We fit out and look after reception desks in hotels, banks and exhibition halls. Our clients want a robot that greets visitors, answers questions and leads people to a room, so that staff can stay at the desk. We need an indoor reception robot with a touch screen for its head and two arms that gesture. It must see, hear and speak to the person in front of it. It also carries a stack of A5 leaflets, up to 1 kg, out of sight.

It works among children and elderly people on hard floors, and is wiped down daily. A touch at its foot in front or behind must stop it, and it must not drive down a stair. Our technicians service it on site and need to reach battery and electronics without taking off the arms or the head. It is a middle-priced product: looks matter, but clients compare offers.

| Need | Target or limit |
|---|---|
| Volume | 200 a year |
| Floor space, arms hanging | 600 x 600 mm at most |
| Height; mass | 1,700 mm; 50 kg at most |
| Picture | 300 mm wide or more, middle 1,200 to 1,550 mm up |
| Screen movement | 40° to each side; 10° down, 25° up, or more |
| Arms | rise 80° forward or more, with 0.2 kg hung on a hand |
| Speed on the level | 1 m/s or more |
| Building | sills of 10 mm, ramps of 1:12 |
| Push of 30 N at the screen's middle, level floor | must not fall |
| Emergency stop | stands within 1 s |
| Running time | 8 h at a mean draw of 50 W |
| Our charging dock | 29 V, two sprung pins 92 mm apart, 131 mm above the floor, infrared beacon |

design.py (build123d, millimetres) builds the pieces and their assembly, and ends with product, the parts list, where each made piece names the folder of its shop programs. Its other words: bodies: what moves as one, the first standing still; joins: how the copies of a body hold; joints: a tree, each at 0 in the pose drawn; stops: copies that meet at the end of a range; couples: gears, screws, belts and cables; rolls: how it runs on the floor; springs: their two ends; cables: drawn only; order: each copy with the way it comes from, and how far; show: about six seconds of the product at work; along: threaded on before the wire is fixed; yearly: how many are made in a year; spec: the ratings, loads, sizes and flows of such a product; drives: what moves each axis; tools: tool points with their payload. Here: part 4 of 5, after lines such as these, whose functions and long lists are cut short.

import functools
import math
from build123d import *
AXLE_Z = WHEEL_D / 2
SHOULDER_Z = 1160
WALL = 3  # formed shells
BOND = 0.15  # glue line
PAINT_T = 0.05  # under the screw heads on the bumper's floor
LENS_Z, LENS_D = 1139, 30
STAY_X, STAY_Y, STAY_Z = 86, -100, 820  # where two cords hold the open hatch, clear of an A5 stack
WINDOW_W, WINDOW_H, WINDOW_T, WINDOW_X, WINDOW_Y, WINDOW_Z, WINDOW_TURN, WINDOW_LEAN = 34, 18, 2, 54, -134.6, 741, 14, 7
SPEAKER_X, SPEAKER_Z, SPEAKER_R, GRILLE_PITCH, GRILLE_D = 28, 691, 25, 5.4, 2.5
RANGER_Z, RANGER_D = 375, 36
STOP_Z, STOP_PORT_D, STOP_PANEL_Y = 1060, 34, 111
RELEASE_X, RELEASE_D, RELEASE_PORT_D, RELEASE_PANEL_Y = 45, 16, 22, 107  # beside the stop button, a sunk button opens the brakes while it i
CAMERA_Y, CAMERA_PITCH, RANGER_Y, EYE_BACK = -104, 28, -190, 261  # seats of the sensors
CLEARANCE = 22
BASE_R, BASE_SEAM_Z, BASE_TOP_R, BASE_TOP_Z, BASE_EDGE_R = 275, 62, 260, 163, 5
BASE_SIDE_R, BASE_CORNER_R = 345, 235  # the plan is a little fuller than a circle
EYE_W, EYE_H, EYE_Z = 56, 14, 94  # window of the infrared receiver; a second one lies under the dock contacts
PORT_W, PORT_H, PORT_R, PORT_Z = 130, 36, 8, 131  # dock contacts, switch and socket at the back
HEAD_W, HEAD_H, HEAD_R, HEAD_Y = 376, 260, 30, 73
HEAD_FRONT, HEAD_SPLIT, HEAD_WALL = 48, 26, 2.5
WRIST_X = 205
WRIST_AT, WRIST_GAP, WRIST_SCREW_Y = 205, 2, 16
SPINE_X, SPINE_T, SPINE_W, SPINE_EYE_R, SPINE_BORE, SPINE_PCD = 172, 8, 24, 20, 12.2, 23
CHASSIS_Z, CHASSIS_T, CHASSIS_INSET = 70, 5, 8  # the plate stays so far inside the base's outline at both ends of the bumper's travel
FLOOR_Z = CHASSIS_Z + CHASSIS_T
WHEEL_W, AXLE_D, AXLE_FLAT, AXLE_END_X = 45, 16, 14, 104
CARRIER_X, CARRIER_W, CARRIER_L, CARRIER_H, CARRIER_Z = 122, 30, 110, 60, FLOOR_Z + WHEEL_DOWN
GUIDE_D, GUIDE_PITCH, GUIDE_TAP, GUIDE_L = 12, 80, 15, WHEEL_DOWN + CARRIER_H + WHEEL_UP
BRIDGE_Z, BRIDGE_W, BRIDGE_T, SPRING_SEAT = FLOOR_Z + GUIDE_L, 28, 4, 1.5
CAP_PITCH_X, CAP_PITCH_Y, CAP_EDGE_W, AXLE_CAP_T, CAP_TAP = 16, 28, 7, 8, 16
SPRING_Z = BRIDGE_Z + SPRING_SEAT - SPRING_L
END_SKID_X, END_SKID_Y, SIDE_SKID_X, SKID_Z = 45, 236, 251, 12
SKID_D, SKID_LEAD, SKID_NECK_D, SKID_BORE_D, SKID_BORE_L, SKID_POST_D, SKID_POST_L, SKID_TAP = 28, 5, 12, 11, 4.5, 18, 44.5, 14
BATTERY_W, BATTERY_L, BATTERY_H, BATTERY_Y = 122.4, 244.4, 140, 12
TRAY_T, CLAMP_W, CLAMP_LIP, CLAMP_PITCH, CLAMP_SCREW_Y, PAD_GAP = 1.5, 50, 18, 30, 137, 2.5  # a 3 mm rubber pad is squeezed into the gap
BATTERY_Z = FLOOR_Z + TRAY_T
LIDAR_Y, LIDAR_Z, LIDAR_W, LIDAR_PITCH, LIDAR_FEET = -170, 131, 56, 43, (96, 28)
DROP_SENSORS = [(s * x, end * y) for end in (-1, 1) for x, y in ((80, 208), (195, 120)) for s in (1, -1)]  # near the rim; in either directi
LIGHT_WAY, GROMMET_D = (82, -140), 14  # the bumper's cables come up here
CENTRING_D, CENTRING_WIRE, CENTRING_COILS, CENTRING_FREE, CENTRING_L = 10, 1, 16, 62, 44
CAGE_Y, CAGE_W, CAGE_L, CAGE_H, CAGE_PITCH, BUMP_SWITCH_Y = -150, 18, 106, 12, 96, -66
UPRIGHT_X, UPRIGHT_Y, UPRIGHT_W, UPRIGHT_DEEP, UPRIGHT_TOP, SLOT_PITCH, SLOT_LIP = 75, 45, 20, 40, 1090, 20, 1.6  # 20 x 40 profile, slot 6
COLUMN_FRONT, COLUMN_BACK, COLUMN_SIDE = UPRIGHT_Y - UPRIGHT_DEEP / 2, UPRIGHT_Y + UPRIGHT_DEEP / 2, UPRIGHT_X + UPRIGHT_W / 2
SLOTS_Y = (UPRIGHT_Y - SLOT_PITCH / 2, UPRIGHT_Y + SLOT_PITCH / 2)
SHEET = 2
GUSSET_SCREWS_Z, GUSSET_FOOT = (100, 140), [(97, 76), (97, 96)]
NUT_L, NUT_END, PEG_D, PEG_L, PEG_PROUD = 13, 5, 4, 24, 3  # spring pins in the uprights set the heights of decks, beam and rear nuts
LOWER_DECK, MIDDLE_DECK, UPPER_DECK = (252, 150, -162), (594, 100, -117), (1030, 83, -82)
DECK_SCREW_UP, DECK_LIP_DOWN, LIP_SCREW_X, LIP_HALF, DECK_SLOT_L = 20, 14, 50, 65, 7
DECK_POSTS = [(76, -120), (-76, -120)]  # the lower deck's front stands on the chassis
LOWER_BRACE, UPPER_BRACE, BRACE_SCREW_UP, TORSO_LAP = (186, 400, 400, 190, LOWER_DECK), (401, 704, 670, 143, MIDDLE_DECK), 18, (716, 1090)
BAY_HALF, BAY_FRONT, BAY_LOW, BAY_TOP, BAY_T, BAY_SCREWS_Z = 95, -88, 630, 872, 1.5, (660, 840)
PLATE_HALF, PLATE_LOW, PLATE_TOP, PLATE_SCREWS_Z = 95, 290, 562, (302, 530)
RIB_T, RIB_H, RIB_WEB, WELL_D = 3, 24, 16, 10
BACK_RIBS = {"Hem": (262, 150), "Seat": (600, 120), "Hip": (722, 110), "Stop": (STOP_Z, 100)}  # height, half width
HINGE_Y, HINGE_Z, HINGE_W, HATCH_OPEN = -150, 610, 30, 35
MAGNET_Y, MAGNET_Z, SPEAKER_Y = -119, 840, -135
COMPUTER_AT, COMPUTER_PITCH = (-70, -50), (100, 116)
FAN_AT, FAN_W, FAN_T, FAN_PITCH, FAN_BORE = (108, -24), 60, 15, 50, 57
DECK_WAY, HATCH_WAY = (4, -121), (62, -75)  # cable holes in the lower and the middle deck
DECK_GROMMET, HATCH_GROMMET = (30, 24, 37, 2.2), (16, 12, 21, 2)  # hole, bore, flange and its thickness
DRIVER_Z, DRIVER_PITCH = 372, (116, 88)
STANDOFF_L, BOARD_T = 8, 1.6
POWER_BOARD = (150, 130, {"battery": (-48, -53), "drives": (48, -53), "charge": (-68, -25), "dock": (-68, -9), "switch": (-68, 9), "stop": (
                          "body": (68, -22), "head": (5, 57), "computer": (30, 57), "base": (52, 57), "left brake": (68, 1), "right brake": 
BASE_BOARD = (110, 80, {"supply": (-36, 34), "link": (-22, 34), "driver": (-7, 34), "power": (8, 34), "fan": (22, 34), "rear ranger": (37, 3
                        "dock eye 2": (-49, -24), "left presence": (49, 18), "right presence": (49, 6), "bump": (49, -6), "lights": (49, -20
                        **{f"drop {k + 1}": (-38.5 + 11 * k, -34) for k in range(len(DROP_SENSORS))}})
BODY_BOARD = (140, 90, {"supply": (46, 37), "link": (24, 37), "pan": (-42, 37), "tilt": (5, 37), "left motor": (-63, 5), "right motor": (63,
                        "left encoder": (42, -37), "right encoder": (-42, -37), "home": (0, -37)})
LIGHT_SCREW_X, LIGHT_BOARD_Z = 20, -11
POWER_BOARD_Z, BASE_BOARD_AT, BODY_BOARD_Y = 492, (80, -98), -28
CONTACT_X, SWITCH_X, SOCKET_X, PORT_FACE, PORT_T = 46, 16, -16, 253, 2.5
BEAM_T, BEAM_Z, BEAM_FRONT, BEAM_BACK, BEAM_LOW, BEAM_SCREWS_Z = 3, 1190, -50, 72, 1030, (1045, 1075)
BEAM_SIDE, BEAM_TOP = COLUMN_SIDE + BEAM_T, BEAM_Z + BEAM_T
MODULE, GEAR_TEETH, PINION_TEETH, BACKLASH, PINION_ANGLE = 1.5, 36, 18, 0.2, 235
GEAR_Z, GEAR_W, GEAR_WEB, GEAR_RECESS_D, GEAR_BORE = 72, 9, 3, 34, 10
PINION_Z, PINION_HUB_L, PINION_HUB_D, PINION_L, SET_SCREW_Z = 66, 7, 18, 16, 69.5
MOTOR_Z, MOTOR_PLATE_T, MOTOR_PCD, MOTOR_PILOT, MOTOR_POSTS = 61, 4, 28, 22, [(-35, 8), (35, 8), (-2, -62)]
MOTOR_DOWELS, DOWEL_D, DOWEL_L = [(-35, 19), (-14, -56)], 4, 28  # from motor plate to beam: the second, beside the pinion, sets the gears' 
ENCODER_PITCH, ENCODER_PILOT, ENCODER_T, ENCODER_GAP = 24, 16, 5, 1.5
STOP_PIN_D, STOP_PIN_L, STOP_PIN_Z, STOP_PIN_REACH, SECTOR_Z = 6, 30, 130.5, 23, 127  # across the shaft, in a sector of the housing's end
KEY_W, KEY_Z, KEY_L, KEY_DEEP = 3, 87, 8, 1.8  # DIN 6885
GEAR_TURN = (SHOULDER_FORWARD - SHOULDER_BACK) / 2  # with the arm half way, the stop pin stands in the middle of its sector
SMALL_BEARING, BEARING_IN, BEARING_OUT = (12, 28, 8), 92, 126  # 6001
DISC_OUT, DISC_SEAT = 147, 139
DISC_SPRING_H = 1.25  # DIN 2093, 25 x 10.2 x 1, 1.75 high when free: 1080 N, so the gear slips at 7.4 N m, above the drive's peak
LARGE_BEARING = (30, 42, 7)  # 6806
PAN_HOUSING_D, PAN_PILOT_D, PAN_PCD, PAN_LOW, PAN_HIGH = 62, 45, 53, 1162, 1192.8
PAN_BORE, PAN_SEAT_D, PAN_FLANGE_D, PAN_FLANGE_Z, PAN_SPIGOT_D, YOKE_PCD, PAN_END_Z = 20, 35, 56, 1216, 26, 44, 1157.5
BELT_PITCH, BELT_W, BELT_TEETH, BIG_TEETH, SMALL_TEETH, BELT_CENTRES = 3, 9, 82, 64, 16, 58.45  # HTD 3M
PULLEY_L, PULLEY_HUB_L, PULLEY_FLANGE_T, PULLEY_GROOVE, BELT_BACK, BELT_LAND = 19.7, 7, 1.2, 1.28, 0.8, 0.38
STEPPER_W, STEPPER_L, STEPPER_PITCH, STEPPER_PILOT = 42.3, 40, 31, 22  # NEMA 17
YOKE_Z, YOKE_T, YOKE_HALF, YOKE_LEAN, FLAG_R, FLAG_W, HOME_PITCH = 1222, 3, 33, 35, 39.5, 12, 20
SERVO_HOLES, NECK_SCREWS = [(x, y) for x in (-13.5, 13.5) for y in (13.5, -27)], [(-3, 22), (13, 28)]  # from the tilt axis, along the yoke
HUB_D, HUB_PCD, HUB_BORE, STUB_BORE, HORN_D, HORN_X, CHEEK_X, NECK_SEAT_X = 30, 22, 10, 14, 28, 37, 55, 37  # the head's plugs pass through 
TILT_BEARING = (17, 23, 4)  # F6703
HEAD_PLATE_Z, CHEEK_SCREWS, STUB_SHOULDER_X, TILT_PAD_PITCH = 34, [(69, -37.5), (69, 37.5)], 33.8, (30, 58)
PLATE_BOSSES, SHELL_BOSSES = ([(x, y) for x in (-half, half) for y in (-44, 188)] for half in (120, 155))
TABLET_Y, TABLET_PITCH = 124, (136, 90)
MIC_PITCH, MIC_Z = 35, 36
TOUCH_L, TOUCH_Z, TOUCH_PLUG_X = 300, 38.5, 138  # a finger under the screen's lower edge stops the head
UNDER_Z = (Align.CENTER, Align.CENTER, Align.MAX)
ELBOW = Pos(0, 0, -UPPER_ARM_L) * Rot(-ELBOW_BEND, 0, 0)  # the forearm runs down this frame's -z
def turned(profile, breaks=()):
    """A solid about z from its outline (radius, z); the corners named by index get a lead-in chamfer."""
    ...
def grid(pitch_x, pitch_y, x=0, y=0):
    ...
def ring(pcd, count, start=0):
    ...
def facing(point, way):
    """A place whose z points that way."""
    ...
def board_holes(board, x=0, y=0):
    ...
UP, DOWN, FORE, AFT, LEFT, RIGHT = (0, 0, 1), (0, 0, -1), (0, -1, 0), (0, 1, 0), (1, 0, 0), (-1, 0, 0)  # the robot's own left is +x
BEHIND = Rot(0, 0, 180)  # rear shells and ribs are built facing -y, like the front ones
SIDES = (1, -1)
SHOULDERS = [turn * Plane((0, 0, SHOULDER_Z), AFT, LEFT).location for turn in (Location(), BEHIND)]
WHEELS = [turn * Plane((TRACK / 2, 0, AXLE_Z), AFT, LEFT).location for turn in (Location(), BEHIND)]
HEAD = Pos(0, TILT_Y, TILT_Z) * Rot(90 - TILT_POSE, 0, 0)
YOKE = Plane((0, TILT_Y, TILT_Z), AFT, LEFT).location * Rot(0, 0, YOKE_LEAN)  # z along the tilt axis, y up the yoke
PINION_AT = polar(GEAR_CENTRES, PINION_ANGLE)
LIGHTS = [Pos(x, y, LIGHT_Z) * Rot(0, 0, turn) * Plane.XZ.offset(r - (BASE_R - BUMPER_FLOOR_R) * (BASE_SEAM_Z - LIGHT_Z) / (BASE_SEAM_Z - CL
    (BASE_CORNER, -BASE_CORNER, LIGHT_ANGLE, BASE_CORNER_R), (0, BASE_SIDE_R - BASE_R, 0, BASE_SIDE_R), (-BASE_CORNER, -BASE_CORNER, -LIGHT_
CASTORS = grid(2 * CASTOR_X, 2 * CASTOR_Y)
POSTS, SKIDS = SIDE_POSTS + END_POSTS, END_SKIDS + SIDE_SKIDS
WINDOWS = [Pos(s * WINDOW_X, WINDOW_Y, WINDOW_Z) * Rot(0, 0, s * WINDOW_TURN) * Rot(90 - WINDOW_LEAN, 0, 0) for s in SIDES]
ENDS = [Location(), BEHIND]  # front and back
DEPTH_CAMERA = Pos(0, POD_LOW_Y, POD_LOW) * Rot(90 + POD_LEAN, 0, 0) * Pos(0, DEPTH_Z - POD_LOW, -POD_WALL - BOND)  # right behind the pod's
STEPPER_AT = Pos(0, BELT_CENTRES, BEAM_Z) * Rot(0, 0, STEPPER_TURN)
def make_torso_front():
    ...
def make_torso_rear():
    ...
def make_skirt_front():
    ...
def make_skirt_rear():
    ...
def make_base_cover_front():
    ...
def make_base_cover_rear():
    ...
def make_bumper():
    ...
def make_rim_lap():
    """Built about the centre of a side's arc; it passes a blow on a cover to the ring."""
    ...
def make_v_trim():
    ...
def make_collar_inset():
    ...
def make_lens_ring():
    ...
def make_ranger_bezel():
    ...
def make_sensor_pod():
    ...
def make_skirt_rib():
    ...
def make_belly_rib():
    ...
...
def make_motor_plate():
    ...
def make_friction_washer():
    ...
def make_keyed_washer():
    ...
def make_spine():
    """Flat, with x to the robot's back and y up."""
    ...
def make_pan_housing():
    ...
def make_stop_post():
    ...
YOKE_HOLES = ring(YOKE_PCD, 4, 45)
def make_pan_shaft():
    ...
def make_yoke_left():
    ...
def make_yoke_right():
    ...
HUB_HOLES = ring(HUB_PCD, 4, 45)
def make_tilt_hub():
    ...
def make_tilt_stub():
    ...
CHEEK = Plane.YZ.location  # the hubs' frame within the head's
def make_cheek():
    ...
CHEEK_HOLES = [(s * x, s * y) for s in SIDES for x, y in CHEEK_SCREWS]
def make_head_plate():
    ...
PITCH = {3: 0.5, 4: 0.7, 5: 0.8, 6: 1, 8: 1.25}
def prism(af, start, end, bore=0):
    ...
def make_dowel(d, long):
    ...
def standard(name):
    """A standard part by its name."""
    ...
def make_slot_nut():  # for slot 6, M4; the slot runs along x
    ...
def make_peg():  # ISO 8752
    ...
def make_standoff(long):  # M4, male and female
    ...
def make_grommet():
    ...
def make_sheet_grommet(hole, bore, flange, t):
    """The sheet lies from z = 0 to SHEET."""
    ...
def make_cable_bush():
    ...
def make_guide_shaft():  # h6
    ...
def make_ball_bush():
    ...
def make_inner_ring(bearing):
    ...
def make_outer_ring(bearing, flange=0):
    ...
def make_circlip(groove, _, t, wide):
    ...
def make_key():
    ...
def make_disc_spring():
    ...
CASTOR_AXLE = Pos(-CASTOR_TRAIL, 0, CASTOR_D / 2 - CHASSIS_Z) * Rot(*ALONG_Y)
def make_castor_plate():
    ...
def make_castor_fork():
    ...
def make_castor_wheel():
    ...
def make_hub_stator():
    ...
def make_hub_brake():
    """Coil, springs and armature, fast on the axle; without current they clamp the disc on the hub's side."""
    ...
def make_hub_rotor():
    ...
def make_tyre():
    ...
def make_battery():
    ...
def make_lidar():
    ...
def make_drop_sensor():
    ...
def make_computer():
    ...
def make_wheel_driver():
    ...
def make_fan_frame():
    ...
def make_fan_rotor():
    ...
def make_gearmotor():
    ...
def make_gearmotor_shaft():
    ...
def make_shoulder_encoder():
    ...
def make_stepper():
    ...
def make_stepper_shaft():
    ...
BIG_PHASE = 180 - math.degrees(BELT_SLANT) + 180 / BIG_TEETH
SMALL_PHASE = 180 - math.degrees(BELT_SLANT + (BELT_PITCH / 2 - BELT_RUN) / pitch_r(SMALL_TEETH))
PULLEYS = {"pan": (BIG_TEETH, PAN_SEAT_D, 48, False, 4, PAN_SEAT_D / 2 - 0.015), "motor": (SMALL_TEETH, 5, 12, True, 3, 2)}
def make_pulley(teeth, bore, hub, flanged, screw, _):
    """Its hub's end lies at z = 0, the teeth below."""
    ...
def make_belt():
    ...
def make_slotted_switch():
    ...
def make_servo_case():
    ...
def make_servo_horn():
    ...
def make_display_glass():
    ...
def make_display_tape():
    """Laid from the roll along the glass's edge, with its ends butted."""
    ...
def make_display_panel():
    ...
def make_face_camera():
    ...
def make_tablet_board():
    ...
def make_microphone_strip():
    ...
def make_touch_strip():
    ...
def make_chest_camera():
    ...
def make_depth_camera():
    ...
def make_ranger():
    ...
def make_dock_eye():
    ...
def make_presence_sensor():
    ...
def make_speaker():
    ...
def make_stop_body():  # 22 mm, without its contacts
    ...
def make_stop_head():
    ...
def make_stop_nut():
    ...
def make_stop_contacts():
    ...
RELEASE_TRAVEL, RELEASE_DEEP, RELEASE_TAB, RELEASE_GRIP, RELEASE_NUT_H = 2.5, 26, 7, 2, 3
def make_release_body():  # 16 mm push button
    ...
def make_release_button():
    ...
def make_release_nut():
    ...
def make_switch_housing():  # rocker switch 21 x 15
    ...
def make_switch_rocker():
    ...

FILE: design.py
def make_charge_socket():  # 5.5 x 2.5 barrel, M12 x 1
    with BuildPart() as body:
        add(turned([(0, -14), (6, -14), (6, 0), (6.9, 0), (6.9, 2), (3.15, 2), (3.15, -8), (1.2, -8), (1.2, 1), (0, 1)], [(4, 0.5)]))
        with Locations((0, 0, -14), (0, -4, -14)):
            Box(2.2, 0.4, 4.5, align=UNDER_Z)
    return body.part


def make_charge_nut():
    return prism(14, -PORT_T - 4.3, -PORT_T, 12)


# ================================================================ where every copy lies; left before right
HERE = Location()
FLIP = Rot(0, 180, 0)


def within(frames, spots, z, way=UP):
    """Places at the points of each frame's plan, whose z points that way in the frame."""
    return [frame * facing((x, y, z), way) for frame in frames for x, y in spots]


def on_plan(spots, z, way=UP):
    return within([HERE], spots, z, way)


def lifted(frames, z):
    return [frame * Pos(0, 0, z) for frame in frames]


ARMS = Pos(0, 0, SHOULDER_Z)
SHAFTS = [frame * Rot(0, 0, s * GEAR_TURN) for s, frame in zip(SIDES, SHOULDERS)]
GEARMOTORS = [frame * Pos(*PINION_AT) for frame in SHOULDERS]
PINIONS = [frame * Rot(0, 0, PINION_ANGLE - 180 + 180 / PINION_TEETH + 2160 / PINION_TEETH) for frame in GEARMOTORS]
SWIVELS = [Pos(x, y, CHASSIS_Z) * Rot(0, 0, -90) for x, y in CASTORS]
BACK_PLATE = Plane((0, COLUMN_BACK, 0), RIGHT, AFT).location  # y up
PORTS = {name: Plane((-x, PORT_FACE, PORT_Z), RIGHT, AFT).location for name, x in (("plus", CONTACT_X), ("minus", -CONTACT_X), ("switch", SWITCH_X), ("socket", SOCKET_X))}
STOP_BUTTON = Plane((0, STOP_PANEL_Y, STOP_Z), RIGHT, AFT).location
RELEASE = Plane((-RELEASE_X, RELEASE_PANEL_Y, STOP_Z), RIGHT, AFT).location
CHEST_CAMERA = Plane((0, CAMERA_Y, LENS_Z), LEFT, FORE).location
BOARDS = {"Power board": (POWER_BOARD, BACK_PLATE * Pos(0, POWER_BOARD_Z, STANDOFF_L)), "Base controller": (BASE_BOARD, Pos(*BASE_BOARD_AT, LOWER_DECK[0] + STANDOFF_L)),
          "Body controller": (BODY_BOARD, Pos(0, BODY_BOARD_Y, UPPER_DECK[0] + STANDOFF_L))}
TABLET = HEAD * Pos(0, TABLET_Y, HEAD_PLATE_Z + SHEET - STANDOFF_L) * FLIP
BOARD_SEATS = [*(place * Pos(*spot) for board, place in BOARDS.values() for spot in board_holes(board)), *(TABLET * Pos(*spot) for spot in grid(*TABLET_PITCH))]
COMPUTER, WHEEL_DRIVER, FAN = Pos(*COMPUTER_AT, LOWER_DECK[0] + SHEET), BACK_PLATE * Pos(0, DRIVER_Z, SHEET), Pos(*FAN_AT, LOWER_DECK[0] + SHEET)
PAN_PULLEY, MOTOR_PULLEY = Pos(0, 0, PAN_FLANGE_Z) * Rot(0, 0, BIG_PHASE), Pos(0, BELT_CENTRES, PAN_FLANGE_Z) * Rot(0, 0, SMALL_PHASE)
CLAMPS = [Pos(0, BATTERY_Y, BATTERY_Z) * turn for turn in (BEHIND, HERE)]  # front, rear
CHEEKS = [HEAD, HEAD * BEHIND]
HUBS = [frame * CHEEK for frame in CHEEKS]
RIB_SEATS = [facing((s * LIP_SCREW_X, lip, z - DECK_LIP_DOWN), AFT) for z, _, lip in DECKS for s in SIDES]
SPINE_SEATS = [ARMS * facing((s * (SPINE_X - 4), y, z), (-s, 0, 0)) for s in SIDES for y, z in SPINE_UPPER + SPINE_FORE]
BRACE_SEATS = [brace_seat(*sizes, s) for sizes in (LOWER_BRACE, UPPER_BRACE) for s in SIDES]
BUMP_SWITCH = Plane((0, BUMP_SWITCH_Y, CHASSIS_Z), AFT, DOWN).location


def slot(x, y, z, way):
    return Plane((x, y, z), UP, way).location

# What is screwed into the uprights' slots: its thickness, and the places on their faces
IN_SLOTS = {
    "Gusset screw": (SHEET, [slot(s * COLUMN_SIDE, y, z, (s, 0, 0)) for s in SIDES for y in SLOTS_Y for z in GUSSET_SCREWS_Z]),
    "Deck screw": (SHEET, [slot(s * UPRIGHT_X, COLUMN_FRONT, z + DECK_SCREW_UP, FORE) for z, _, _ in DECKS for s in SIDES]),
    "Hood screw": (BAY_T, [slot(s * UPRIGHT_X, COLUMN_FRONT, z, FORE) for z in BAY_SCREWS_Z for s in SIDES]),
    "Plate screw": (SHEET, [slot(s * UPRIGHT_X, COLUMN_BACK, z, AFT) for z in PLATE_SCREWS_Z for s in SIDES]),
    "Beam screw": (BEAM_T, [slot(s * COLUMN_SIDE, y, z, (s, 0, 0)) for s in SIDES for y in SLOTS_Y for z in BEAM_SCREWS_Z]),
    "Back screw": (RIB_T, [slot(s * UPRIGHT_X, COLUMN_BACK, z, AFT) for z, _ in BACK_RIBS.values() for s in SIDES])}
SLOT_SCREWS = {name: lifted(places, t) for name, (t, places) in IN_SLOTS.items()}

STANDARD = {
    "Upright screw": ("ISO4762 M5x16", on_plan(UPRIGHT_HOLES, CHASSIS_Z, DOWN)),
    "Gusset screw": ("ISO7380 M4x6", SLOT_SCREWS["Gusset screw"]),
    "Foot screw": ("ISO7380 M4x6", on_plan(GUSSET_HOLES, FLOOR_Z + SHEET)),
    "Axle screw": ("ISO4762 M5x25", within(CARRIERS, CAP_HOLES, AXLE_Z + AXLE_D / 2 - AXLE_FLAT - AXLE_CAP_T, DOWN)),
    "Guide screw": ("ISO4762 M6x16", on_plan(GUIDE_HOLES, CHASSIS_Z, DOWN)),
    "Bridge screw": ("ISO7380 M6x16", on_plan(GUIDE_HOLES, BRIDGE_Z + BRIDGE_T)),
    "Skid post screw": ("ISO4762 M6x16", on_plan(SKIDS, FLOOR_Z)),
    "Skid screw": ("ISO7380 M6x20", on_plan(SKIDS, SKID_Z + SKID_BORE_L, DOWN)),
    "Castor screw": ("ISO7380 M6x16", on_plan(CASTOR_HOLES, CHASSIS_Z - 2, DOWN)),
    "Castor nut": ("ISO7040 M6", on_plan(CASTOR_HOLES, FLOOR_Z)),
    "Sensor nut": ("ISO4035 M12x1", on_plan(DROP_SENSORS, FLOOR_Z) + on_plan(DROP_SENSORS, CHASSIS_Z, DOWN)),
    "Clamp screw": ("ISO7380 M4x8", on_plan(CLAMP_HOLES, BATTERY_Z + TRAY_T)),
    "Battery pad": ("FOOT 10x3", within(CLAMPS, [(0, BATTERY_L / 2 - 10)], BATTERY_H + PAD_GAP)),
    "Lidar screw": ("ISO7380 M3x6", on_plan(grid(LIDAR_PITCH, LIDAR_PITCH, 0, LIDAR_Y), LIDAR_Z - SHEET, DOWN)),
    "Bracket screw": ("ISO7380 M4x6", on_plan(LIDAR_HOLES, FLOOR_Z + SHEET)),
    "Light screw": ("TAPPING 2.2x6.5", within(LIGHTS, LIGHT_HOLES, LIGHT_BOARD_Z - BOARD_T, DOWN)),
    "Bumper screw": ("ISO7380 M4x12", on_plan(POSTS, CLEARANCE - PAINT_T, DOWN)),
    "Cage screw": ("ISO7380 M4x16", on_plan(CAGE_HOLES, CHASSIS_Z - CAGE_H, DOWN)),
    "Bump switch screw": ("ISO7380 M3x6", on_plan(BUMP_SWITCH_HOLES, CHASSIS_Z - 3, DOWN)),
    "End post screw": ("ISO7380 M4x12", on_plan(DECK_POSTS, CHASSIS_Z, DOWN)),
    "Deck post screw": ("ISO7380 M4x10", on_plan(DECK_POSTS, LOWER_DECK[0] + SHEET)),
    "Cover screw": ("ISO7380 M4x10", on_plan(POSTS, BASE_TOP_Z)),
    "Contact nut": ("ISO4032 M4", [PORTS[pole] * Pos(0, 0, -PORT_T) * FLIP for pole in ("plus", "minus")]),
    "Deck screw": ("ISO7380 M4x6", SLOT_SCREWS["Deck screw"]),
    "Hood screw": ("ISO7380 M4x6", SLOT_SCREWS["Hood screw"]),
    "Plate screw": ("ISO7380 M4x6", SLOT_SCREWS["Plate screw"]),
    "Board standoff": ("STANDOFF M3x8", lifted(BOARD_SEATS, -STANDOFF_L)),
    "Board screw": ("ISO7380 M3x6", lifted(BOARD_SEATS, BOARD_T)),
    "Computer nut": ("CLINCH M3", within([COMPUTER], grid(*COMPUTER_PITCH), -SHEET, DOWN)),
    "Computer screw": ("ISO7380 M3x6", within([COMPUTER], grid(*COMPUTER_PITCH), 2)),
    "Fan nut": ("CLINCH M4", within([FAN], grid(FAN_PITCH, FAN_PITCH), -SHEET, DOWN)),
    "Fan screw": ("ISO7380 M4x20", within([FAN], grid(FAN_PITCH, FAN_PITCH), FAN_T)),
    "Driver nut": ("CLINCH M4", within([WHEEL_DRIVER], grid(*DRIVER_PITCH), -SHEET, DOWN)),
    "Driver screw": ("ISO7380 M4x8", within([WHEEL_DRIVER], grid(*DRIVER_PITCH), 2)),
    "Housing screw": ("ISO7380 M4x10", within(SHOULDERS, HOUSING_HOLES, COLUMN_SIDE, DOWN)),
    "Encoder magnet": (f"MAGNET {POLE_D}x{POLE_T}", lifted(SHAFTS, MOTOR_Z)),
    "Motor dowel": (f"ISO2338 {DOWEL_D}x{DOWEL_L}", within(SHOULDERS, MOTOR_DOWELS, MOTOR_Z)),
    "Gearmotor screw": ("ISO7380 M3x8", within(SHOULDERS, MOTOR_HOLES, MOTOR_Z + MOTOR_PLATE_T)),
    "Pinion screw": ("ISO4026 M4x5", [frame * facing((MOTOR_FLAT + 5, 0, SET_SCREW_Z), LEFT) for frame in PINIONS]),
    "Encoder screw": ("ISO7380 M3x8", within(SHOULDERS, ENCODER_HOLES, MOTOR_Z - ENCODER_T, DOWN)),
    "Post screw": ("ISO7380 M4x8", within(SHOULDERS, MOTOR_POSTS, BEAM_SIDE)),
    "Pan housing screw": ("ISO7380 M4x10", on_plan(PAN_HOLES, BEAM_TOP)),
    "Pan pulley screw": ("ISO4026 M4x6", [PAN_PULLEY * facing((PULLEYS["pan"][-1] + 6, 0, -PULLEY_HUB_L / 2), LEFT)]),
    "Motor pulley screw": ("ISO4026 M3x4", [MOTOR_PULLEY * facing((PULLEYS["motor"][-1] + 4, 0, -PULLEY_HUB_L / 2), LEFT)]),
    "Stepper screw": ("ISO7380 M3x6", on_plan(STEPPER_HOLES, BEAM_TOP)),
    "Stop post screw": ("ISO4762 M6x12", on_plan(PAN_STOPS, BEAM_Z, DOWN)),
    "Home screw": ("ISO7380 M3x6", on_plan(HOME_HOLES, BEAM_TOP + 3)),
    "Beam screw": ("ISO7380 M4x8", SLOT_SCREWS["Beam screw"]),
    "Yoke screw": ("ISO7380 M4x8", on_plan(YOKE_HOLES, YOKE_Z + YOKE_T)),
    "Servo screw": ("ISO7380 M3x8", within([YOKE], SERVO_HOLES, YOKE_HALF)),
    "Neck screw": ("ISO7045 M3x8", [*within([YOKE], NECK_SCREWS, NECK_SEAT_X), *within([YOKE], NECK_SCREWS, -NECK_SEAT_X, DOWN)]),
    "Rib insert": ("INSERT M4x6", RIB_SEATS),
    "Rib screw": ("ISO7380 M4x8", lifted(RIB_SEATS, SHEET)),
    "Brace insert": ("INSERT M4x6", BRACE_SEATS),
    "Brace screw": ("ISO7380 M4x8", lifted(BRACE_SEATS, SHEET)),
    "Hinge pin": ("ISO2338 4x50", [facing((-25, HINGE_Y, HINGE_Z), LEFT)]),
    "Hatch magnet": ("MAGNET 10x3", [facing((0, MAGNET_Y, MAGNET_Z), FORE)]),
    "Catch magnet": ("MAGNET 10x3", [facing((0, MAGNET_Y, MAGNET_Z), AFT)]),
    "Stay screw": ("TAPPING 2.9x6.5", [facing((s * STAY_X, STAY_Y, STAY_Z), AFT) for s in SIDES]),
    "Camera screw": ("TAPPING 2.2x6.5", within([CHEST_CAMERA], ring(CAMERA_PITCH, 2), -BOARD_T, DOWN)),
    "Back screw": ("ISO7045 M4x8", SLOT_SCREWS["Back screw"]),
    "Disc screw": ("ISO4762 M3x12", within(SHOULDERS, DISC_HOLES, DISC_SEAT)),
    "Arm screw": ("ISO7045 M4x12", SPINE_SEATS),
    "Wrist screw": ("TAPPING 2.9x13", within([ARMS * ELBOW * Pos(s * WRIST_X, 0) for s in SIDES], ring(2 * WRIST_SCREW_Y, 2, 90), 3 - WRIST_AT)),
    "Clutch nut": ("ISO4035 M10x1", [frame * Pos(0, 0, KEYED_Z - DISC_SPRING_H) * FLIP for frame in SHAFTS]),
    "Spine screw": ("ISO4762 M4x16", within(SHAFTS, FLANGE_HOLES, SPINE_X + SPINE_T)),
    "Tilt pad": ("FOOT 10x3", within([HEAD], grid(*TILT_PAD_PITCH), HEAD_PLATE_Z)),  # the tilt's hard stops: they land on the neck's flats
    "Bezel insert": ("INSERT M3x5", [*within([HEAD], PLATE_BOSSES, HEAD_PLATE_Z + SHEET, DOWN), *within([HEAD], SHELL_BOSSES, HEAD_SPLIT, DOWN)]),
    "Cheek nut": ("CLINCH M4", within([HEAD], CHEEK_HOLES, HEAD_PLATE_Z + SHEET)),
    "Cheek screw": ("ISO7380 M4x6", within([HEAD], CHEEK_HOLES, HEAD_PLATE_Z - SHEET, DOWN)),
    "Bezel screw": ("ISO7380 M3x6", within([HEAD], PLATE_BOSSES, HEAD_PLATE_Z, DOWN)),
    "Horn screw": ("ISO4762 M3x25", within(HUBS[:1], HUB_HOLES, CHEEK_X + SHEET)),
    "Stub screw": ("ISO4762 M3x10", within(HUBS[1:], HUB_HOLES, CHEEK_X + SHEET)),
    "Head screw": ("ISO7045 M3x8", within([HEAD], SHELL_BOSSES, HEAD_SPLIT - 3, DOWN))}

AT = {
    **{name: places for name, (_, places) in STANDARD.items()},
    "Slot nut": [at for _, places in IN_SLOTS.values() for at in lifted(places, -SLOT_LIP)],
    "Peg": [at for s in SIDES for at in (*(slot(s * UPRIGHT_X, COLUMN_FRONT - PEG_PROUD, z, FORE) for z in FRONT_PEGS), *(slot(s * UPRIGHT_X, COLUMN_BACK - 0.5, z, AFT) for z in BACK_PEGS),
                                         slot(s * (COLUMN_SIDE + PEG_PROUD), UPRIGHT_Y, SIDE_PEG, (s, 0, 0)))],
    "Upright": [Pos(s * UPRIGHT_X, UPRIGHT_Y, FLOOR_Z) for s in SIDES],
    "Wheel carrier": lifted(CARRIERS, CARRIER_Z), "Ball bush": on_plan(GUIDE_HOLES, BUSH_Z), "Guide shaft": on_plan(GUIDE_HOLES, FLOOR_Z),
    "Wheel spring": lifted(CARRIERS, SPRING_Z), "Spring bridge": lifted(CARRIERS, BRIDGE_Z),
    "Axle cap": lifted(CARRIERS, AXLE_Z + AXLE_D / 2 - AXLE_FLAT - AXLE_CAP_T),
    "Hub stator": WHEELS, "Hub brake": WHEELS, "Hub rotor": WHEELS, "Tyre": WHEELS,
    "Castor plate": SWIVELS, "Castor fork": SWIVELS, "Castor wheel": [frame * CASTOR_AXLE for frame in SWIVELS],
    "Drop sensor": on_plan(DROP_SENSORS, CHASSIS_Z),
    "Skid": on_plan(SKIDS, 0), "Skid sleeve": on_plan(SKIDS, 0), "Skid post": on_plan(SKIDS, SKID_TOP),
    "Rim lap": [Rot(0, 0, 90 * k) * Pos(BASE_R - BASE_SIDE_R, 0) for k in range(4)],
    "Cover post": on_plan(POSTS, CLEARANCE + WALL), "Deck post": on_plan(DECK_POSTS, FLOOR_Z),
    "Base window": ENDS, "Dock eye": [end * Plane((0, -EYE_BACK - 6, EYE_Z), LEFT, AFT).location for end in ENDS],
    "Ranger bezel": ENDS, "Ranger": [end * facing((0, RANGER_Y, RANGER_Z), FORE) for end in ENDS],
    "Battery clamp": CLAMPS,
    "Hatch grommet": on_plan([(s * HATCH_WAY[0], HATCH_WAY[1]) for s in SIDES], MIDDLE_DECK[0]),
    "Light lens": LIGHTS, "Light board": lifted(LIGHTS, LIGHT_BOARD_Z - BOARD_T),
    "Dock contact": [PORTS["plus"], PORTS["minus"]],
    "Shoulder housing": SHOULDERS, "Shoulder shaft": SHAFTS, "Shoulder gear": SHAFTS, "Clutch hub": SHAFTS, "Magnet holder": SHAFTS,
    "Shoulder outer ring": [frame * Pos(0, 0, z) for frame in SHOULDERS for z in (BEARING_IN, BEARING_OUT - SMALL_BEARING[2])],
    "Shoulder key": [frame * Plane.YZ.offset(GEAR_BORE / 2 - KEY_DEEP).location * Pos(0, KEY_Z) for frame in SHAFTS],
    "Shoulder stop pin": [frame * facing((STOP_PIN_REACH - STOP_PIN_L, 0, STOP_PIN_Z), LEFT) for frame in SHAFTS],
    "Motor plate": lifted(SHOULDERS, MOTOR_Z), "Shoulder encoder": lifted(SHOULDERS, MOTOR_Z),
    "Motor post": within(SHOULDERS, MOTOR_POSTS, MOTOR_Z + MOTOR_PLATE_T),
    "Gearmotor": lifted(GEARMOTORS, MOTOR_Z), "Gearmotor shaft": lifted(PINIONS, MOTOR_Z), "Pinion": PINIONS,
    "Pan outer ring": [Pos(0, 0, z) for z in (PAN_LOW, PAN_HIGH - LARGE_BEARING[2])],
    "Stop post": on_plan(PAN_STOPS, BEAM_TOP),
    "Hatch window": WINDOWS, "Presence sensor": [frame * Pos(0, 0, -WINDOW_T - BOND) * FLIP for frame in WINDOWS],
    "Speaker": [facing((s * SPEAKER_X, SPEAKER_Y, SPEAKER_Z), FORE) for s in SIDES],
    "Spine": [Plane((s * (SPINE_X + SPINE_T / 2) - SPINE_T / 2, 0, SHOULDER_Z), AFT, LEFT).location for s in SIDES],
    "Friction washer": [frame * Pos(0, 0, z) for frame in SHAFTS for z in LINING_Z],
    "Keyed washer": lifted(SHAFTS, KEYED_Z), "Disc spring": [frame * Pos(0, 0, KEYED_Z) * FLIP for frame in SHAFTS],
    "Cheek": CHEEKS}
AT["Shoulder inner ring"], AT["Pan inner ring"] = AT["Shoulder outer ring"], AT["Pan outer ring"]
TILT_RINGS = HUBS[1] * Pos(0, 0, STUB_SHOULDER_X - TILT_BEARING[2])
BELT = Pos(0, 0, PAN_FLANGE_Z - (PULLEY_L + PULLEY_HUB_L) / 2) * Rot(0, 0, 90)
MICROPHONES = HEAD * Plane((0, HEAD_Y + HEAD_H / 2 - HEAD_WALL - BOND, MIC_Z), LEFT, FORE).location
TOUCH_STRIP = HEAD * Plane((0, HEAD_Y - HEAD_H / 2 + HEAD_WALL + BOND, TOUCH_Z), LEFT, AFT).location


def fastener(name):
    return standard(STANDARD[name][0])


if __name__ == "__main__":
    assembly = Compound(children=[
        Pos(0, 0, CHASSIS_Z) * make_chassis_plate(),  # Chassis plate-1
        HERE * make_gusset_left(),  # Gusset left-1
        HERE * make_gusset_right(),  # Gusset right-1
        Pos(0, 0, FLOOR_Z) * make_battery_tray(),  # Battery tray-1
        Pos(0, BATTERY_Y, BATTERY_Z) * make_battery(),  # Battery-1
        Pos(0, LIDAR_Y, FLOOR_Z) * make_lidar_bracket(),  # Lidar bracket-1
        Pos(0, LIDAR_Y, LIDAR_Z) * make_lidar(),  # Lidar-1
        HERE * make_bumper(),  # Bumper-1
        HERE * make_bumper_fork(),  # Bumper fork-1
        Pos(0, CAGE_Y, CHASSIS_Z) * make_spring_cage(),  # Spring cage-1
        facing((0, CAGE_Y - CENTRING_L / 2, CENTRING_Z), AFT) * make_bumper_spring(),  # Bumper spring-1
        BUMP_SWITCH * make_slotted_switch(),  # Bump switch-1
        HERE * make_base_cover_front(),  # Base cover front-1
        HERE * make_base_cover_rear(),  # Base cover rear-1
        BEHIND * make_port_panel(),  # Port panel-1
        PORTS["switch"] * make_switch_housing(),  # Switch housing-1
        PORTS["switch"] * Pos(0, 0, 1) * Rot(0, 10, 0) * make_switch_rocker(),  # Switch rocker-1
        PORTS["socket"] * make_charge_socket(),  # Charge socket-1
        PORTS["socket"] * make_charge_nut(),  # Charge nut-1
        HERE * make_lower_deck(),  # Lower deck-1
        HERE * make_middle_deck(),  # Middle deck-1
        HERE * make_upper_deck(),  # Upper deck-1
        HERE * make_bay_hood(),  # Bay hood-1
        BACK_PLATE * make_board_plate(),  # Board plate-1
        BOARDS["Power board"][1] * make_power_board(),  # Power board-1
        BOARDS["Base controller"][1] * make_base_controller(),  # Base controller-1
        BOARDS["Body controller"][1] * make_body_controller(),  # Body controller-1
        COMPUTER * make_computer(),  # Computer-1
        WHEEL_DRIVER * make_wheel_driver(),  # Wheel driver-1
        FAN * make_fan_frame(),  # Fan frame-1
        FAN * make_fan_rotor(),  # Fan rotor-1
        HERE * make_shoulder_beam(),  # Shoulder beam-1
        HERE * make_pan_housing(),  # Pan housing-1
        HERE * make_pan_shaft(),  # Pan shaft-1
        Pos(0, 0, PAN_LOW - LARGE_CLIP[2]) * make_circlip(*LARGE_CLIP),  # Pan circlip-1
        PAN_PULLEY * make_pulley(*PULLEYS["pan"]),  # Pan pulley-1
        MOTOR_PULLEY * make_pulley(*PULLEYS["motor"]),  # Motor pulley-1
        BELT * make_belt(),  # Belt-1
        STEPPER_AT * make_stepper(),  # Stepper-1
        Pos(0, BELT_CENTRES, BEAM_Z) * Rot(0, 0, SMALL_PHASE) * make_stepper_shaft(),  # Stepper shaft-1
        Pos(0, -FLAG_R, BEAM_TOP) * make_slotted_switch(),  # Home switch-1
        HERE * make_yoke_left(),  # Yoke left-1
        HERE * make_yoke_right(),  # Yoke right-1
        YOKE * make_servo_case(),  # Servo case-1
        HUBS[0] * make_servo_horn(),  # Servo horn-1
        TILT_RINGS * make_outer_ring(TILT_BEARING, STUB_SHOULDER_X - YOKE_HALF),  # Tilt outer ring-1
        TILT_RINGS * make_inner_ring(TILT_BEARING),  # Tilt inner ring-1
        HERE * make_neck(),  # Neck-1
        HUBS[0] * make_tilt_hub(),  # Tilt hub-1
        HUBS[1] * make_tilt_stub(),  # Tilt stub-1
        HEAD * Pos(0, 0, HEAD_PLATE_Z) * make_head_plate(),  # Head plate-1
        HUBS[1] * Pos(0, 0, CHEEK_X + SHEET) * make_cable_bush(),  # Cable bush-1
        Pos(*LIGHT_WAY, CHASSIS_Z) * make_grommet(),  # Grommet-1
        Pos(*DECK_WAY, LOWER_DECK[0]) * make_sheet_grommet(*DECK_GROMMET),  # Deck grommet-1
        HEAD * make_head_bezel(),  # Head bezel-1
        HEAD * make_head_shell(),  # Head shell-1
        HEAD * make_display_tape(),  # Display tape-1
        HEAD * make_display_glass(),  # Display glass-1
        HEAD * make_display_panel(),  # Display panel-1

        HEAD * make_face_camera(),  # Face camera-1
        MICROPHONES * make_microphone_strip(),  # Microphone strip-1
        TOUCH_STRIP * make_touch_strip(),  # Touch strip-1
        TABLET * make_tablet_board(),  # Tablet board-1
        HERE * make_skirt_front(),  # Skirt front-1
        HERE * make_skirt_rib(),  # Skirt rib-1
        HERE * make_lower_brace_left(),  # Lower brace left-1
        HERE * make_lower_brace_right(),  # Lower brace right-1
        HERE * make_upper_brace_left(),  # Upper brace left-1
        HERE * make_upper_brace_right(),  # Upper brace right-1
        HERE * make_torso_lap_left(),  # Torso lap left-1
        HERE * make_torso_lap_right(),  # Torso lap right-1
        HERE * make_torso_front(),  # Torso front-1
        HERE * make_belly_rib(),  # Belly rib-1
        HERE * make_chest_rib(),  # Chest rib-1
        HERE * make_hatch(),  # Hatch-1
        HERE * make_hatch_hinge(),  # Hatch hinge-1
        HERE * make_hatch_catch(),  # Hatch catch-1
        HERE * make_collar_inset(),  # Collar inset-1
        HERE * make_lens_ring(),  # Lens ring-1
        CHEST_CAMERA * make_chest_camera(),  # Chest camera-1
        HERE * make_sensor_pod(),  # Sensor pod-1
        DEPTH_CAMERA * make_depth_camera(),  # Depth camera-1
        HERE * make_v_trim(),  # V trim-1
        BEHIND * make_skirt_rear(),  # Skirt rear-1
        BEHIND * make_hem_rib(),  # Hem rib-1
        BEHIND * make_seat_rib(),  # Seat rib-1
        BEHIND * make_torso_rear(),  # Torso rear-1
        BEHIND * make_hip_rib(),  # Hip rib-1
        BEHIND * make_stop_rib(),  # Stop rib-1
        STOP_BUTTON * make_stop_body(),  # Stop body-1
        STOP_BUTTON * make_stop_head(),  # Stop head-1
        STOP_BUTTON * make_stop_nut(),  # Stop nut-1
        STOP_BUTTON * make_stop_contacts(),  # Stop contacts-1
        RELEASE * make_release_body(),  # Release body-1
        RELEASE * make_release_button(),  # Release button-1
        RELEASE * Pos(0, 0, RELEASE_GRIP - RIB_T) * make_release_nut(),  # Release nut-1
        HERE * make_shoulder_disc_left(),  # Shoulder disc left-1
        HERE * make_shoulder_disc_right(),  # Shoulder disc right-1
        ARMS * make_upper_arm_left(),  # Upper arm left-1
        ARMS * ELBOW * make_forearm_left(),  # Forearm left-1
        ARMS * make_shoulder_cap_left(),  # Shoulder cap left-1
        ARMS * ELBOW * make_forearm_panel_left(),  # Forearm panel left-1
        ARMS * ELBOW * make_cuff_left(),  # Cuff left-1
        ARMS * ELBOW * make_hand_left(),  # Hand left-1
        ARMS * make_upper_arm_right(),  # Upper arm right-1
        ARMS * ELBOW * make_forearm_right(),  # Forearm right-1
        ARMS * make_shoulder_cap_right(),  # Shoulder cap right-1
        ARMS * ELBOW * make_forearm_panel_right(),  # Forearm panel right-1
        ARMS * ELBOW * make_cuff_right(),  # Cuff right-1
        ARMS * ELBOW * make_hand_right(),  # Hand right-1
        *[at * make_slot_nut() for at in AT["Slot nut"]],  # Slot nut
        *[at * make_peg() for at in AT["Peg"]],  # Peg
        *[at * make_upright() for at in AT["Upright"]],  # Upright
        *[at * make_wheel_carrier() for at in AT["Wheel carrier"]],  # Wheel carrier
        *[at * make_ball_bush() for at in AT["Ball bush"]],  # Ball bush
        *[at * make_guide_shaft() for at in AT["Guide shaft"]],  # Guide shaft
        *[at * make_axle_cap() for at in AT["Axle cap"]],  # Axle cap
        *[at * make_hub_stator() for at in AT["Hub stator"]],  # Hub stator
        *[at * make_hub_brake() for at in AT["Hub brake"]],  # Hub brake
        *[at * make_hub_rotor() for at in AT["Hub rotor"]],  # Hub rotor
        *[at * make_tyre() for at in AT["Tyre"]],  # Tyre
        *[at * make_wheel_spring() for at in AT["Wheel spring"]],  # Wheel spring
        *[at * make_spring_bridge() for at in AT["Spring bridge"]],  # Spring bridge
        *[at * make_castor_plate() for at in AT["Castor plate"]],  # Castor plate
        *[at * make_castor_fork() for at in AT["Castor fork"]],  # Castor fork
        *[at * make_castor_wheel() for at in AT["Castor wheel"]],  # Castor wheel
        *[at * make_drop_sensor() for at in AT["Drop sensor"]],  # Drop sensor
        *[at * make_skid_post() for at in AT["Skid post"]],  # Skid post
        *[at * make_skid() for at in AT["Skid"]],  # Skid
        *[at * make_skid_sleeve() for at in AT["Skid sleeve"]],  # Skid sleeve
        *[at * make_cover_post() for at in AT["Cover post"]],  # Cover post
        *[at * make_deck_post() for at in AT["Deck post"]],  # Deck post
        *[at * make_rim_lap() for at in AT["Rim lap"]],  # Rim lap
        *[at * make_base_window() for at in AT["Base window"]],  # Base window
        *[at * make_dock_eye() for at in AT["Dock eye"]],  # Dock eye
        *[at * make_ranger_bezel() for at in AT["Ranger bezel"]],  # Ranger bezel
        *[at * make_ranger() for at in AT["Ranger"]],  # Ranger
        *[at * make_battery_clamp() for at in AT["Battery clamp"]],  # Battery clamp
        *[at * make_sheet_grommet(*HATCH_GROMMET) for at in AT["Hatch grommet"]],  # Hatch grommet
        *[at * make_light_lens() for at in AT["Light lens"]],  # Light lens
        *[at * make_light_board() for at in AT["Light board"]],  # Light board
        *[at * make_dock_contact() for at in AT["Dock contact"]],  # Dock contact
        *[at * make_shoulder_housing() for at in AT["Shoulder housing"]],  # Shoulder housing
        *[at * make_shoulder_shaft() for at in AT["Shoulder shaft"]],  # Shoulder shaft
        *[at * make_shoulder_gear() for at in AT["Shoulder gear"]],  # Shoulder gear
        *[at * make_clutch_hub() for at in AT["Clutch hub"]],  # Clutch hub
        *[at * make_magnet_holder() for at in AT["Magnet holder"]],  # Magnet holder
        *[at * make_outer_ring(SMALL_BEARING) for at in AT["Shoulder outer ring"]],  # Shoulder outer ring
        *[at * make_key() for at in AT["Shoulder key"]],  # Shoulder key
        *[at * make_dowel(STOP_PIN_D, STOP_PIN_L) for at in AT["Shoulder stop pin"]],  # Shoulder stop pin
        *[at * make_motor_plate() for at in AT["Motor plate"]],  # Motor plate
        *[at * make_shoulder_encoder() for at in AT["Shoulder encoder"]],  # Shoulder encoder
        *[at * make_standoff(COLUMN_SIDE - MOTOR_Z - MOTOR_PLATE_T) for at in AT["Motor post"]],  # Motor post
        *[at * make_gearmotor() for at in AT["Gearmotor"]],  # Gearmotor
        *[at * make_gearmotor_shaft() for at in AT["Gearmotor shaft"]],  # Gearmotor shaft
        *[at * make_pinion() for at in AT["Pinion"]],  # Pinion
        *[at * make_outer_ring(LARGE_BEARING) for at in AT["Pan outer ring"]],  # Pan outer ring
        *[at * make_stop_post() for at in AT["Stop post"]],  # Stop post
        *[at * make_hatch_window() for at in AT["Hatch window"]],  # Hatch window
        *[at * make_presence_sensor() for at in AT["Presence sensor"]],  # Presence sensor
        *[at * make_speaker() for at in AT["Speaker"]],  # Speaker
        *[at * make_spine() for at in AT["Spine"]],  # Spine
        *[at * make_friction_washer() for at in AT["Friction washer"]],  # Friction washer
        *[at * make_keyed_washer() for at in AT["Keyed washer"]],  # Keyed washer
        *[at * make_disc_spring() for at in AT["Disc spring"]],  # Disc spring
        *[at * make_cheek() for at in AT["Cheek"]],  # Cheek
        *[at * make_inner_ring(SMALL_BEARING) for at in AT["Shoulder inner ring"]],  # Shoulder inner ring
        *[at * make_inner_ring(LARGE_BEARING) for at in AT["Pan inner ring"]],  # Pan inner ring
        *[at * fastener("Upright screw") for at in AT["Upright screw"]],  # Upright screw
        *[at * fastener("Gusset screw") for at in AT["Gusset screw"]],  # Gusset screw
        *[at * fastener("Foot screw") for at in AT["Foot screw"]],  # Foot screw
        *[at * fastener("Axle screw") for at in AT["Axle screw"]],  # Axle screw
        *[at * fastener("Guide screw") for at in AT["Guide screw"]],  # Guide screw
        *[at * fastener("Bridge screw") for at in AT["Bridge screw"]],  # Bridge screw
        *[at * fastener("Skid post screw") for at in AT["Skid post screw"]],  # Skid post screw
        *[at * fastener("Skid screw") for at in AT["Skid screw"]],  # Skid screw
        *[at * fastener("Castor screw") for at in AT["Castor screw"]],  # Castor screw
        *[at * fastener("Castor nut") for at in AT["Castor nut"]],  # Castor nut
        *[at * fastener("Sensor nut") for at in AT["Sensor nut"]],  # Sensor nut
        *[at * fastener("Clamp screw") for at in AT["Clamp screw"]],  # Clamp screw
        *[at * fastener("Battery pad") for at in AT["Battery pad"]],  # Battery pad
        *[at * fastener("Lidar screw") for at in AT["Lidar screw"]],  # Lidar screw
        *[at * fastener("Bracket screw") for at in AT["Bracket screw"]],  # Bracket screw
        *[at * fastener("Light screw") for at in AT["Light screw"]],  # Light screw
        *[at * fastener("Bumper screw") for at in AT["Bumper screw"]],  # Bumper screw
        *[at * fastener("Cage screw") for at in AT["Cage screw"]],  # Cage screw
        *[at * fastener("Bump switch screw") for at in AT["Bump switch screw"]],  # Bump switch screw
        *[at * fastener("End post screw") for at in AT["End post screw"]],  # End post screw
        *[at * fastener("Deck post screw") for at in AT["Deck post screw"]],  # Deck post screw
        *[at * fastener("Cover screw") for at in AT["Cover screw"]],  # Cover screw
        *[at * fastener("Contact nut") for at in AT["Contact nut"]],  # Contact nut
        *[at * fastener("Deck screw") for at in AT["Deck screw"]],  # Deck screw
        *[at * fastener("Hood screw") for at in AT["Hood screw"]],  # Hood screw
        *[at * fastener("Plate screw") for at in AT["Plate screw"]],  # Plate screw
        *[at * fastener("Board standoff") for at in AT["Board standoff"]],  # Board standoff
        *[at * fastener("Board screw") for at in AT["Board screw"]],  # Board screw
        *[at * fastener("Computer nut") for at in AT["Computer nut"]],  # Computer nut
        *[at * fastener("Computer screw") for at in AT["Computer screw"]],  # Computer screw
        *[at * fastener("Fan nut") for at in AT["Fan nut"]],  # Fan nut
        *[at * fastener("Fan screw") for at in AT["Fan screw"]],  # Fan screw
        *[at * fastener("Driver nut") for at in AT["Driver nut"]],  # Driver nut
        *[at * fastener("Driver screw") for at in AT["Driver screw"]],  # Driver screw
        *[at * fastener("Housing screw") for at in AT["Housing screw"]],  # Housing screw
        *[at * fastener("Encoder magnet") for at in AT["Encoder magnet"]],  # Encoder magnet
        *[at * fastener("Motor dowel") for at in AT["Motor dowel"]],  # Motor dowel
        *[at * fastener("Gearmotor screw") for at in AT["Gearmotor screw"]],  # Gearmotor screw
        *[at * fastener("Pinion screw") for at in AT["Pinion screw"]],  # Pinion screw
        *[at * fastener("Encoder screw") for at in AT["Encoder screw"]],  # Encoder screw
        *[at * fastener("Post screw") for at in AT["Post screw"]],  # Post screw
        *[at * fastener("Pan housing screw") for at in AT["Pan housing screw"]],  # Pan housing screw
        *[at * fastener("Pan pulley screw") for at in AT["Pan pulley screw"]],  # Pan pulley screw
        *[at * fastener("Motor pulley screw") for at in AT["Motor pulley screw"]],  # Motor pulley screw
        *[at * fastener("Stepper screw") for at in AT["Stepper screw"]],  # Stepper screw
        *[at * fastener("Stop post screw") for at in AT["Stop post screw"]],  # Stop post screw
        *[at * fastener("Home screw") for at in AT["Home screw"]],  # Home screw
        *[at * fastener("Beam screw") for at in AT["Beam screw"]],  # Beam screw
        *[at * fastener("Yoke screw") for at in AT["Yoke screw"]],  # Yoke screw
        *[at * fastener("Servo screw") for at in AT["Servo screw"]],  # Servo screw
        *[at * fastener("Neck screw") for at in AT["Neck screw"]],  # Neck screw
        *[at * fastener("Rib insert") for at in AT["Rib insert"]],  # Rib insert
        *[at * fastener("Rib screw") for at in AT["Rib screw"]],  # Rib screw
        *[at * fastener("Brace insert") for at in AT["Brace insert"]],  # Brace insert
        *[at * fastener("Brace screw") for at in AT["Brace screw"]],  # Brace screw
        *[at * fastener("Hinge pin") for at in AT["Hinge pin"]],  # Hinge pin
        *[at * fastener("Hatch magnet") for at in AT["Hatch magnet"]],  # Hatch magnet
        *[at * fastener("Catch magnet") for at in AT["Catch magnet"]],  # Catch magnet
        *[at * fastener("Stay screw") for at in AT["Stay screw"]],  # Stay screw
        *[at * fastener("Camera screw") for at in AT["Camera screw"]],  # Camera screw
        *[at * fastener("Back screw") for at in AT["Back screw"]],  # Back screw
        *[at * fastener("Disc screw") for at in AT["Disc screw"]],  # Disc screw
        *[at * fastener("Arm screw") for at in AT["Arm screw"]],  # Arm screw
        *[at * fastener("Wrist screw") for at in AT["Wrist screw"]],  # Wrist screw
        *[at * fastener("Clutch nut") for at in AT["Clutch nut"]],  # Clutch nut
        *[at * fastener("Spine screw") for at in AT["Spine screw"]],  # Spine screw
        *[at * fastener("Tilt pad") for at in AT["Tilt pad"]],  # Tilt pad
        *[at * fastener("Bezel insert") for at in AT["Bezel insert"]],  # Bezel insert
        *[at * fastener("Cheek nut") for at in AT["Cheek nut"]],  # Cheek nut
        *[at * fastener("Cheek screw") for at in AT["Cheek screw"]],  # Cheek screw
        *[at * fastener("Bezel screw") for at in AT["Bezel screw"]],  # Bezel screw
        *[at * fastener("Horn screw") for at in AT["Horn screw"]],  # Horn screw
        *[at * fastener("Stub screw") for at in AT["Stub screw"]],  # Stub screw
        *[at * fastener("Head screw") for at in AT["Head screw"]],  # Head screw
    ])


# ================================================================ the product
def every(*names):
    return [f"{name}-{k + 1}" for name in names for k in range(len(AT.get(name, [HERE])))]


def share(part, parts, *names):
    """One of so many equal shares of the copies."""
    return [copy for name in names for count in [len(AT[name]) // parts] for copy in every(name)[part * count:(part + 1) * count]]


def side(k, *names):
    return share(k, 2, *names)


def xyz(vector):
    return [round(v, 4) + 0.0 for v in vector]


def axis_of(place, sign=1):
    return xyz(place.z_axis.direction * sign)


def place_of(copy):
    name, number = copy.rsplit("-", 1)
    return AT[name][int(number) - 1]


def at_end(way, name):
    """The copies in one half of the robot."""
    return [copy for copy in every(name) if place_of(copy).position.dot(Vector(way)) > 0]


def put(copies, way=None, travel=30):
    copies = every(copies) if isinstance(copies, str) and copies[0] != "@" else [copies] if isinstance(copies, str) else copies
    return {"put": copies, "from": xyz(way), "travel": travel} if way else {"put": copies}


def fit(copies, sign=1, travel=28):
    """Each copy goes in along its own axis."""
    ways = {}
    for copy in every(copies) if isinstance(copies, str) else copies:
        ways.setdefault(tuple(axis_of(place_of(copy), sign)), []).append(copy)
    return [put(batch, way, travel) for way, batch in ways.items()]


def group(name, steps, way=None, travel=30, path=None):
    """Built aside, then put in."""
    return [{"group": name, "steps": steps}, {"put": ["@" + name], "path": [xyz(move) for move in path]} if path else put("@" + name, way, travel)]


def tapped(spots, d, start, end, pitch=None, male=False):
    return [{"male": male, "d": d, "pitch": pitch or PITCH[d], "from": xyz((x, y, start)), "to": xyz((x, y, end))} for x, y in spots]


def made(material, finish, *names):
    return {name: {"folder": name.lower().replace(" ", "_"), "material": material, "finish": finish} for name in names}


def bought(name, material, finish, grams, threads=(), **more):
    return {"bought": name, "material": material, "finish": finish, "grams": grams, **({"threads": threads} if threads else {}), **more}


def handed(*names):
    return [f"{name} {hand}" for name in names for hand in HANDS]


def hinge(name, on, moves, at, axis, **more):
    return {"name": name, "type": "hinge", "on": on, "moves": moves, "at": xyz(at), "axis": xyz(axis), **more}


def slide(name, on, moves, at, axis, **more):
    return {**hinge(name, on, moves, at, axis, **more), "type": "slide"}


HANDS, CENTRE = ("left", "right"), [(0, 0)]
SILVER, GREY, BLACK = "#a3a5a8 paint", "#414347 paint", "#0c0c0e paint"
HUB_MOTOR = "hub motor 6.5 inch, 24 V 150 W, 5 N m, with spring-applied brake 3 N m 24 V 12 W, Hall sensors, encoder and solid tyre"
CASTOR = "plate castor with a 50 mm rubber wheel, 70 high, 40 kg"
GEARMOTOR = "dc gear motor 36 mm with 100:1 planetary gearbox and encoder, 24 V 1.5 A, 3 N m"
STEPPER = "stepper motor 42 x 42 x 40 with socket, 24 V drive, 1.2 A, 0.42 N m"
SERVO = "bus servo 36 x 50 x 34, 12 V 2.5 A, steel gears, 3 N m, magnetic encoder"
DISPLAY = "touch display 15.6 inch, eDP, with bonded cover glass, 12 V 8 W"
STOP = "latching emergency stop switch for a 22 mm hole, 2 NC, 10 A"
PUSH_BUTTON = "panel push button 16 mm, momentary, flush, 3 A"
SWITCH = "snap-in rocker switch KCD1, 10 A"
SLOTTED = "slotted optical switch, 5 mm slot, 5 V 20 mA"
SOCKET = "charging socket for a 5.5 x 2.5 barrel plug, 30 V 5 A"
FAN_UNIT = "axial fan 60 x 60 x 15, 12 V 1.5 W, 28 m3/h"
LARGE, FLANGED = "thin section bearing 30 x 42 x 7, radial, 2.9 kN", "flanged ball bearing F6703, 17 x 23 x 4"

PIECES = {
    **made("ABS", SILVER, "Torso front", "Torso rear", "Hatch"), **made("ABS", BLACK, "V trim", "Head shell"),
    **made("ABS", GREY, "Skirt front", "Skirt rear", "Base cover front", "Base cover rear", "Bumper"),
    **made("PA12", SILVER, "Collar inset", "Sensor pod", "Hatch catch", *handed("Forearm", "Shoulder cap", "Forearm panel", "Cuff", "Hand")),
    **made("PA12", BLACK, "Lens ring", "Ranger bezel", "Port panel", "Neck", "Head bezel", *handed("Shoulder disc", "Upper arm")),
    **made("PA12", "light grey plastic", "Skirt rib", "Belly rib", "Chest rib", "Hem rib", "Seat rib", "Hip rib", "Stop rib", "Hatch hinge",
           "Spring cage", "Bumper fork", "Rim lap", *handed("Lower brace", "Upper brace", "Torso lap")),
    **made("resin", "white plastic", "Light lens"), **made("resin", "black plastic", "Base window"), **made("acrylic", "black plastic", "Hatch window"),
    **made("mild steel S235", "zinc steel", "Chassis plate", "Motor plate"), **made("steel C45", "blackened steel", "Keyed washer"),
    **made("mild steel S235", "zinc steel", "Stop post", "Skid post", *handed("Yoke")),
    **made("structural steel S355", "zinc steel", "Axle cap", "Spring bridge", "Shoulder beam"),
    **made("steel DC01", "zinc steel", "Battery tray", "Battery clamp", "Lidar bracket", "Lower deck", "Middle deck", "Upper deck", *handed("Gusset")),
    **made("aluminium 5052-H32", "aluminium", "Bay hood", "Board plate", "Head plate", "Cheek"),
    **made("aluminium 6061-T6", "aluminium", "Wheel carrier", "Cover post", "Deck post", "Shoulder housing", "Spine", "Pan housing", "Pan shaft", "Tilt hub", "Tilt stub"),
    **made("aluminium 6063-T6", "aluminium", "Upright"),
    **made("steel C45", "blackened steel", "Shoulder gear", "Clutch hub", "Pinion"), **made("alloy steel 42CrMo4", "blackened steel", "Shoulder shaft"),
    **made("spring steel", "steel", "Wheel spring", "Bumper spring"), **made("brass C360", "nickel", "Dock contact"), **made("brass C360", "brass", "Magnet holder"),
    **made("phenolic laminate", "brown plastic", "Friction washer"), **made("acetal (POM)", "black plastic", "Skid"), **made("stainless steel 303", "stainless steel", "Skid sleeve"),
    **made("FR4", "green", "Power board", "Base controller", "Body controller", "Light board"),
    **{name: {"bought": size} for name, (size, _) in STANDARD.items()},
    "Slot nut": bought("T-slot nut for profile 20, slot 6, M4, drop-in with spring ball, steel", "mild steel", "zinc steel", 2.9, tapped(CENTRE, 4, 1.3, -3.1)),
    "Peg": bought("slotted spring pin ISO 8752 4 x 24, heavy duty, 11.24 kN", "spring steel", "oiled spring steel", 1.41),
    "Motor post": bought("steel spacer with stud, M4 x 20", "free-cutting steel", "zinc steel", 6.7, tapped(CENTRE, 4, -1, -8, male=True) + tapped(CENTRE, 4, 20, 12)),
    "Ball bush": bought("linear ball bush 12 x 21 x 57, long, 657 N", "bearing steel", "ground steel", 80),
    "Guide shaft": bought("hardened and ground linear shaft 12 h6 x 75, 60 HRC, both ends tapped M6", "hardened shaft steel", "ground steel", 61,
                          tapped(CENTRE, 6, 0, GUIDE_TAP) + tapped(CENTRE, 6, GUIDE_L, GUIDE_L - GUIDE_TAP)),
    "Shoulder inner ring": {"bought": "BEARING 6001"}, "Shoulder outer ring": {"bought": "BEARING 6001"},
    "Pan inner ring": bought(LARGE, "bearing steel", "steel", 9), "Pan outer ring": bought(LARGE, "bearing steel", "steel", 17),
    "Tilt inner ring": bought(FLANGED, "bearing steel", "steel", 1.6), "Tilt outer ring": bought(FLANGED, "bearing steel", "steel", 2.9),
    "Grommet": bought("rubber grommet for a 14 mm hole in 5 mm plate, bore 8", "rubber", "black rubber", 1.2),
    "Deck grommet": bought("rubber grommet for a 30 mm hole, 30 x 24, 2 mm panel", "rubber", "black rubber", 4.22, flexible=True),
    "Hatch grommet": bought("rubber grommet for a 16 mm hole, 16 x 12, 2 mm panel", "rubber", "black rubber", 1.44, flexible=True),
    "Shoulder stop pin": bought("hardened dowel pin 6 m6 x 30, steel, ISO 8734", "hardened steel, 60 HRC", "ground steel", 6.66),
    "Cable bush": bought("barbed nylon push-in cable bush 14 x 12.6 x 8", "pa66", "black plastic", 0.3),
    "Shoulder key": bought("feather key 3 x 3 x 8, round ends", "steel C45", "steel", 0.5),
    "Pan circlip": bought("shaft circlip DIN 471 30 x 1.5, groove 28.6 x 1.6", "spring steel", "blackened steel", 3.3, flexible=True),
    "Disc spring": bought("disc spring DIN 2093, 25 x 10.2 x 1, pressed to 1.25 high, 1080 N", "spring steel 51CrV4", "blackened steel", 3.2),
    "Pan pulley": bought("toothed pulley 64-3M-09 without flanges, bore 35", "aluminium 6061", "aluminium", 76,
                         [{"male": False, "d": 4, "pitch": 0.7, "from": [PAN_SEAT_D / 2, 0, -PULLEY_HUB_L / 2], "to": [24, 0, -PULLEY_HUB_L / 2]}]),
    "Motor pulley": bought("toothed pulley 16-3M-09, bore 5", "aluminium 6061", "aluminium", 6.6,
                           [{"male": False, "d": 3, "pitch": 0.5, "from": [2.5, 0, -PULLEY_HUB_L / 2], "to": [6, 0, -PULLEY_HUB_L / 2]}]),
    "Belt": bought("timing belt round-tooth 3 mm, 9 wide, endless, 246 long, 82 teeth", "rubber", "black rubber", 4.8, flexible=True),
    "Castor plate": bought(CASTOR, "zinc steel", "zinc steel", 86), "Castor fork": bought(CASTOR, "zinc steel", "zinc steel", 93), "Castor wheel": bought(CASTOR, "rubber", "grey", 33),
    "Hub stator": bought(HUB_MOTOR, "steel and copper", "steel", 1350), "Hub rotor": bought(HUB_MOTOR, "aluminium and steel", "black paint", 1050), "Tyre": bought(HUB_MOTOR, "rubber", "black rubber", 480),
    "Hub brake": bought(HUB_MOTOR, "steel and copper", "zinc steel", 620),
    "Gearmotor": bought(GEARMOTOR, "steel and zinc", "steel", 409, tapped(ring(MOTOR_PCD, 4, 45), 3, 0, -7)), "Gearmotor shaft": bought(GEARMOTOR, "steel C45", "steel", 11),
    "Stepper": bought(STEPPER, "laminated steel and aluminium", "black paint", 276, tapped(grid(STEPPER_PITCH, STEPPER_PITCH), 3, 0, -4.5)), "Stepper shaft": bought(STEPPER, "stainless steel 303", "steel", 4.1),
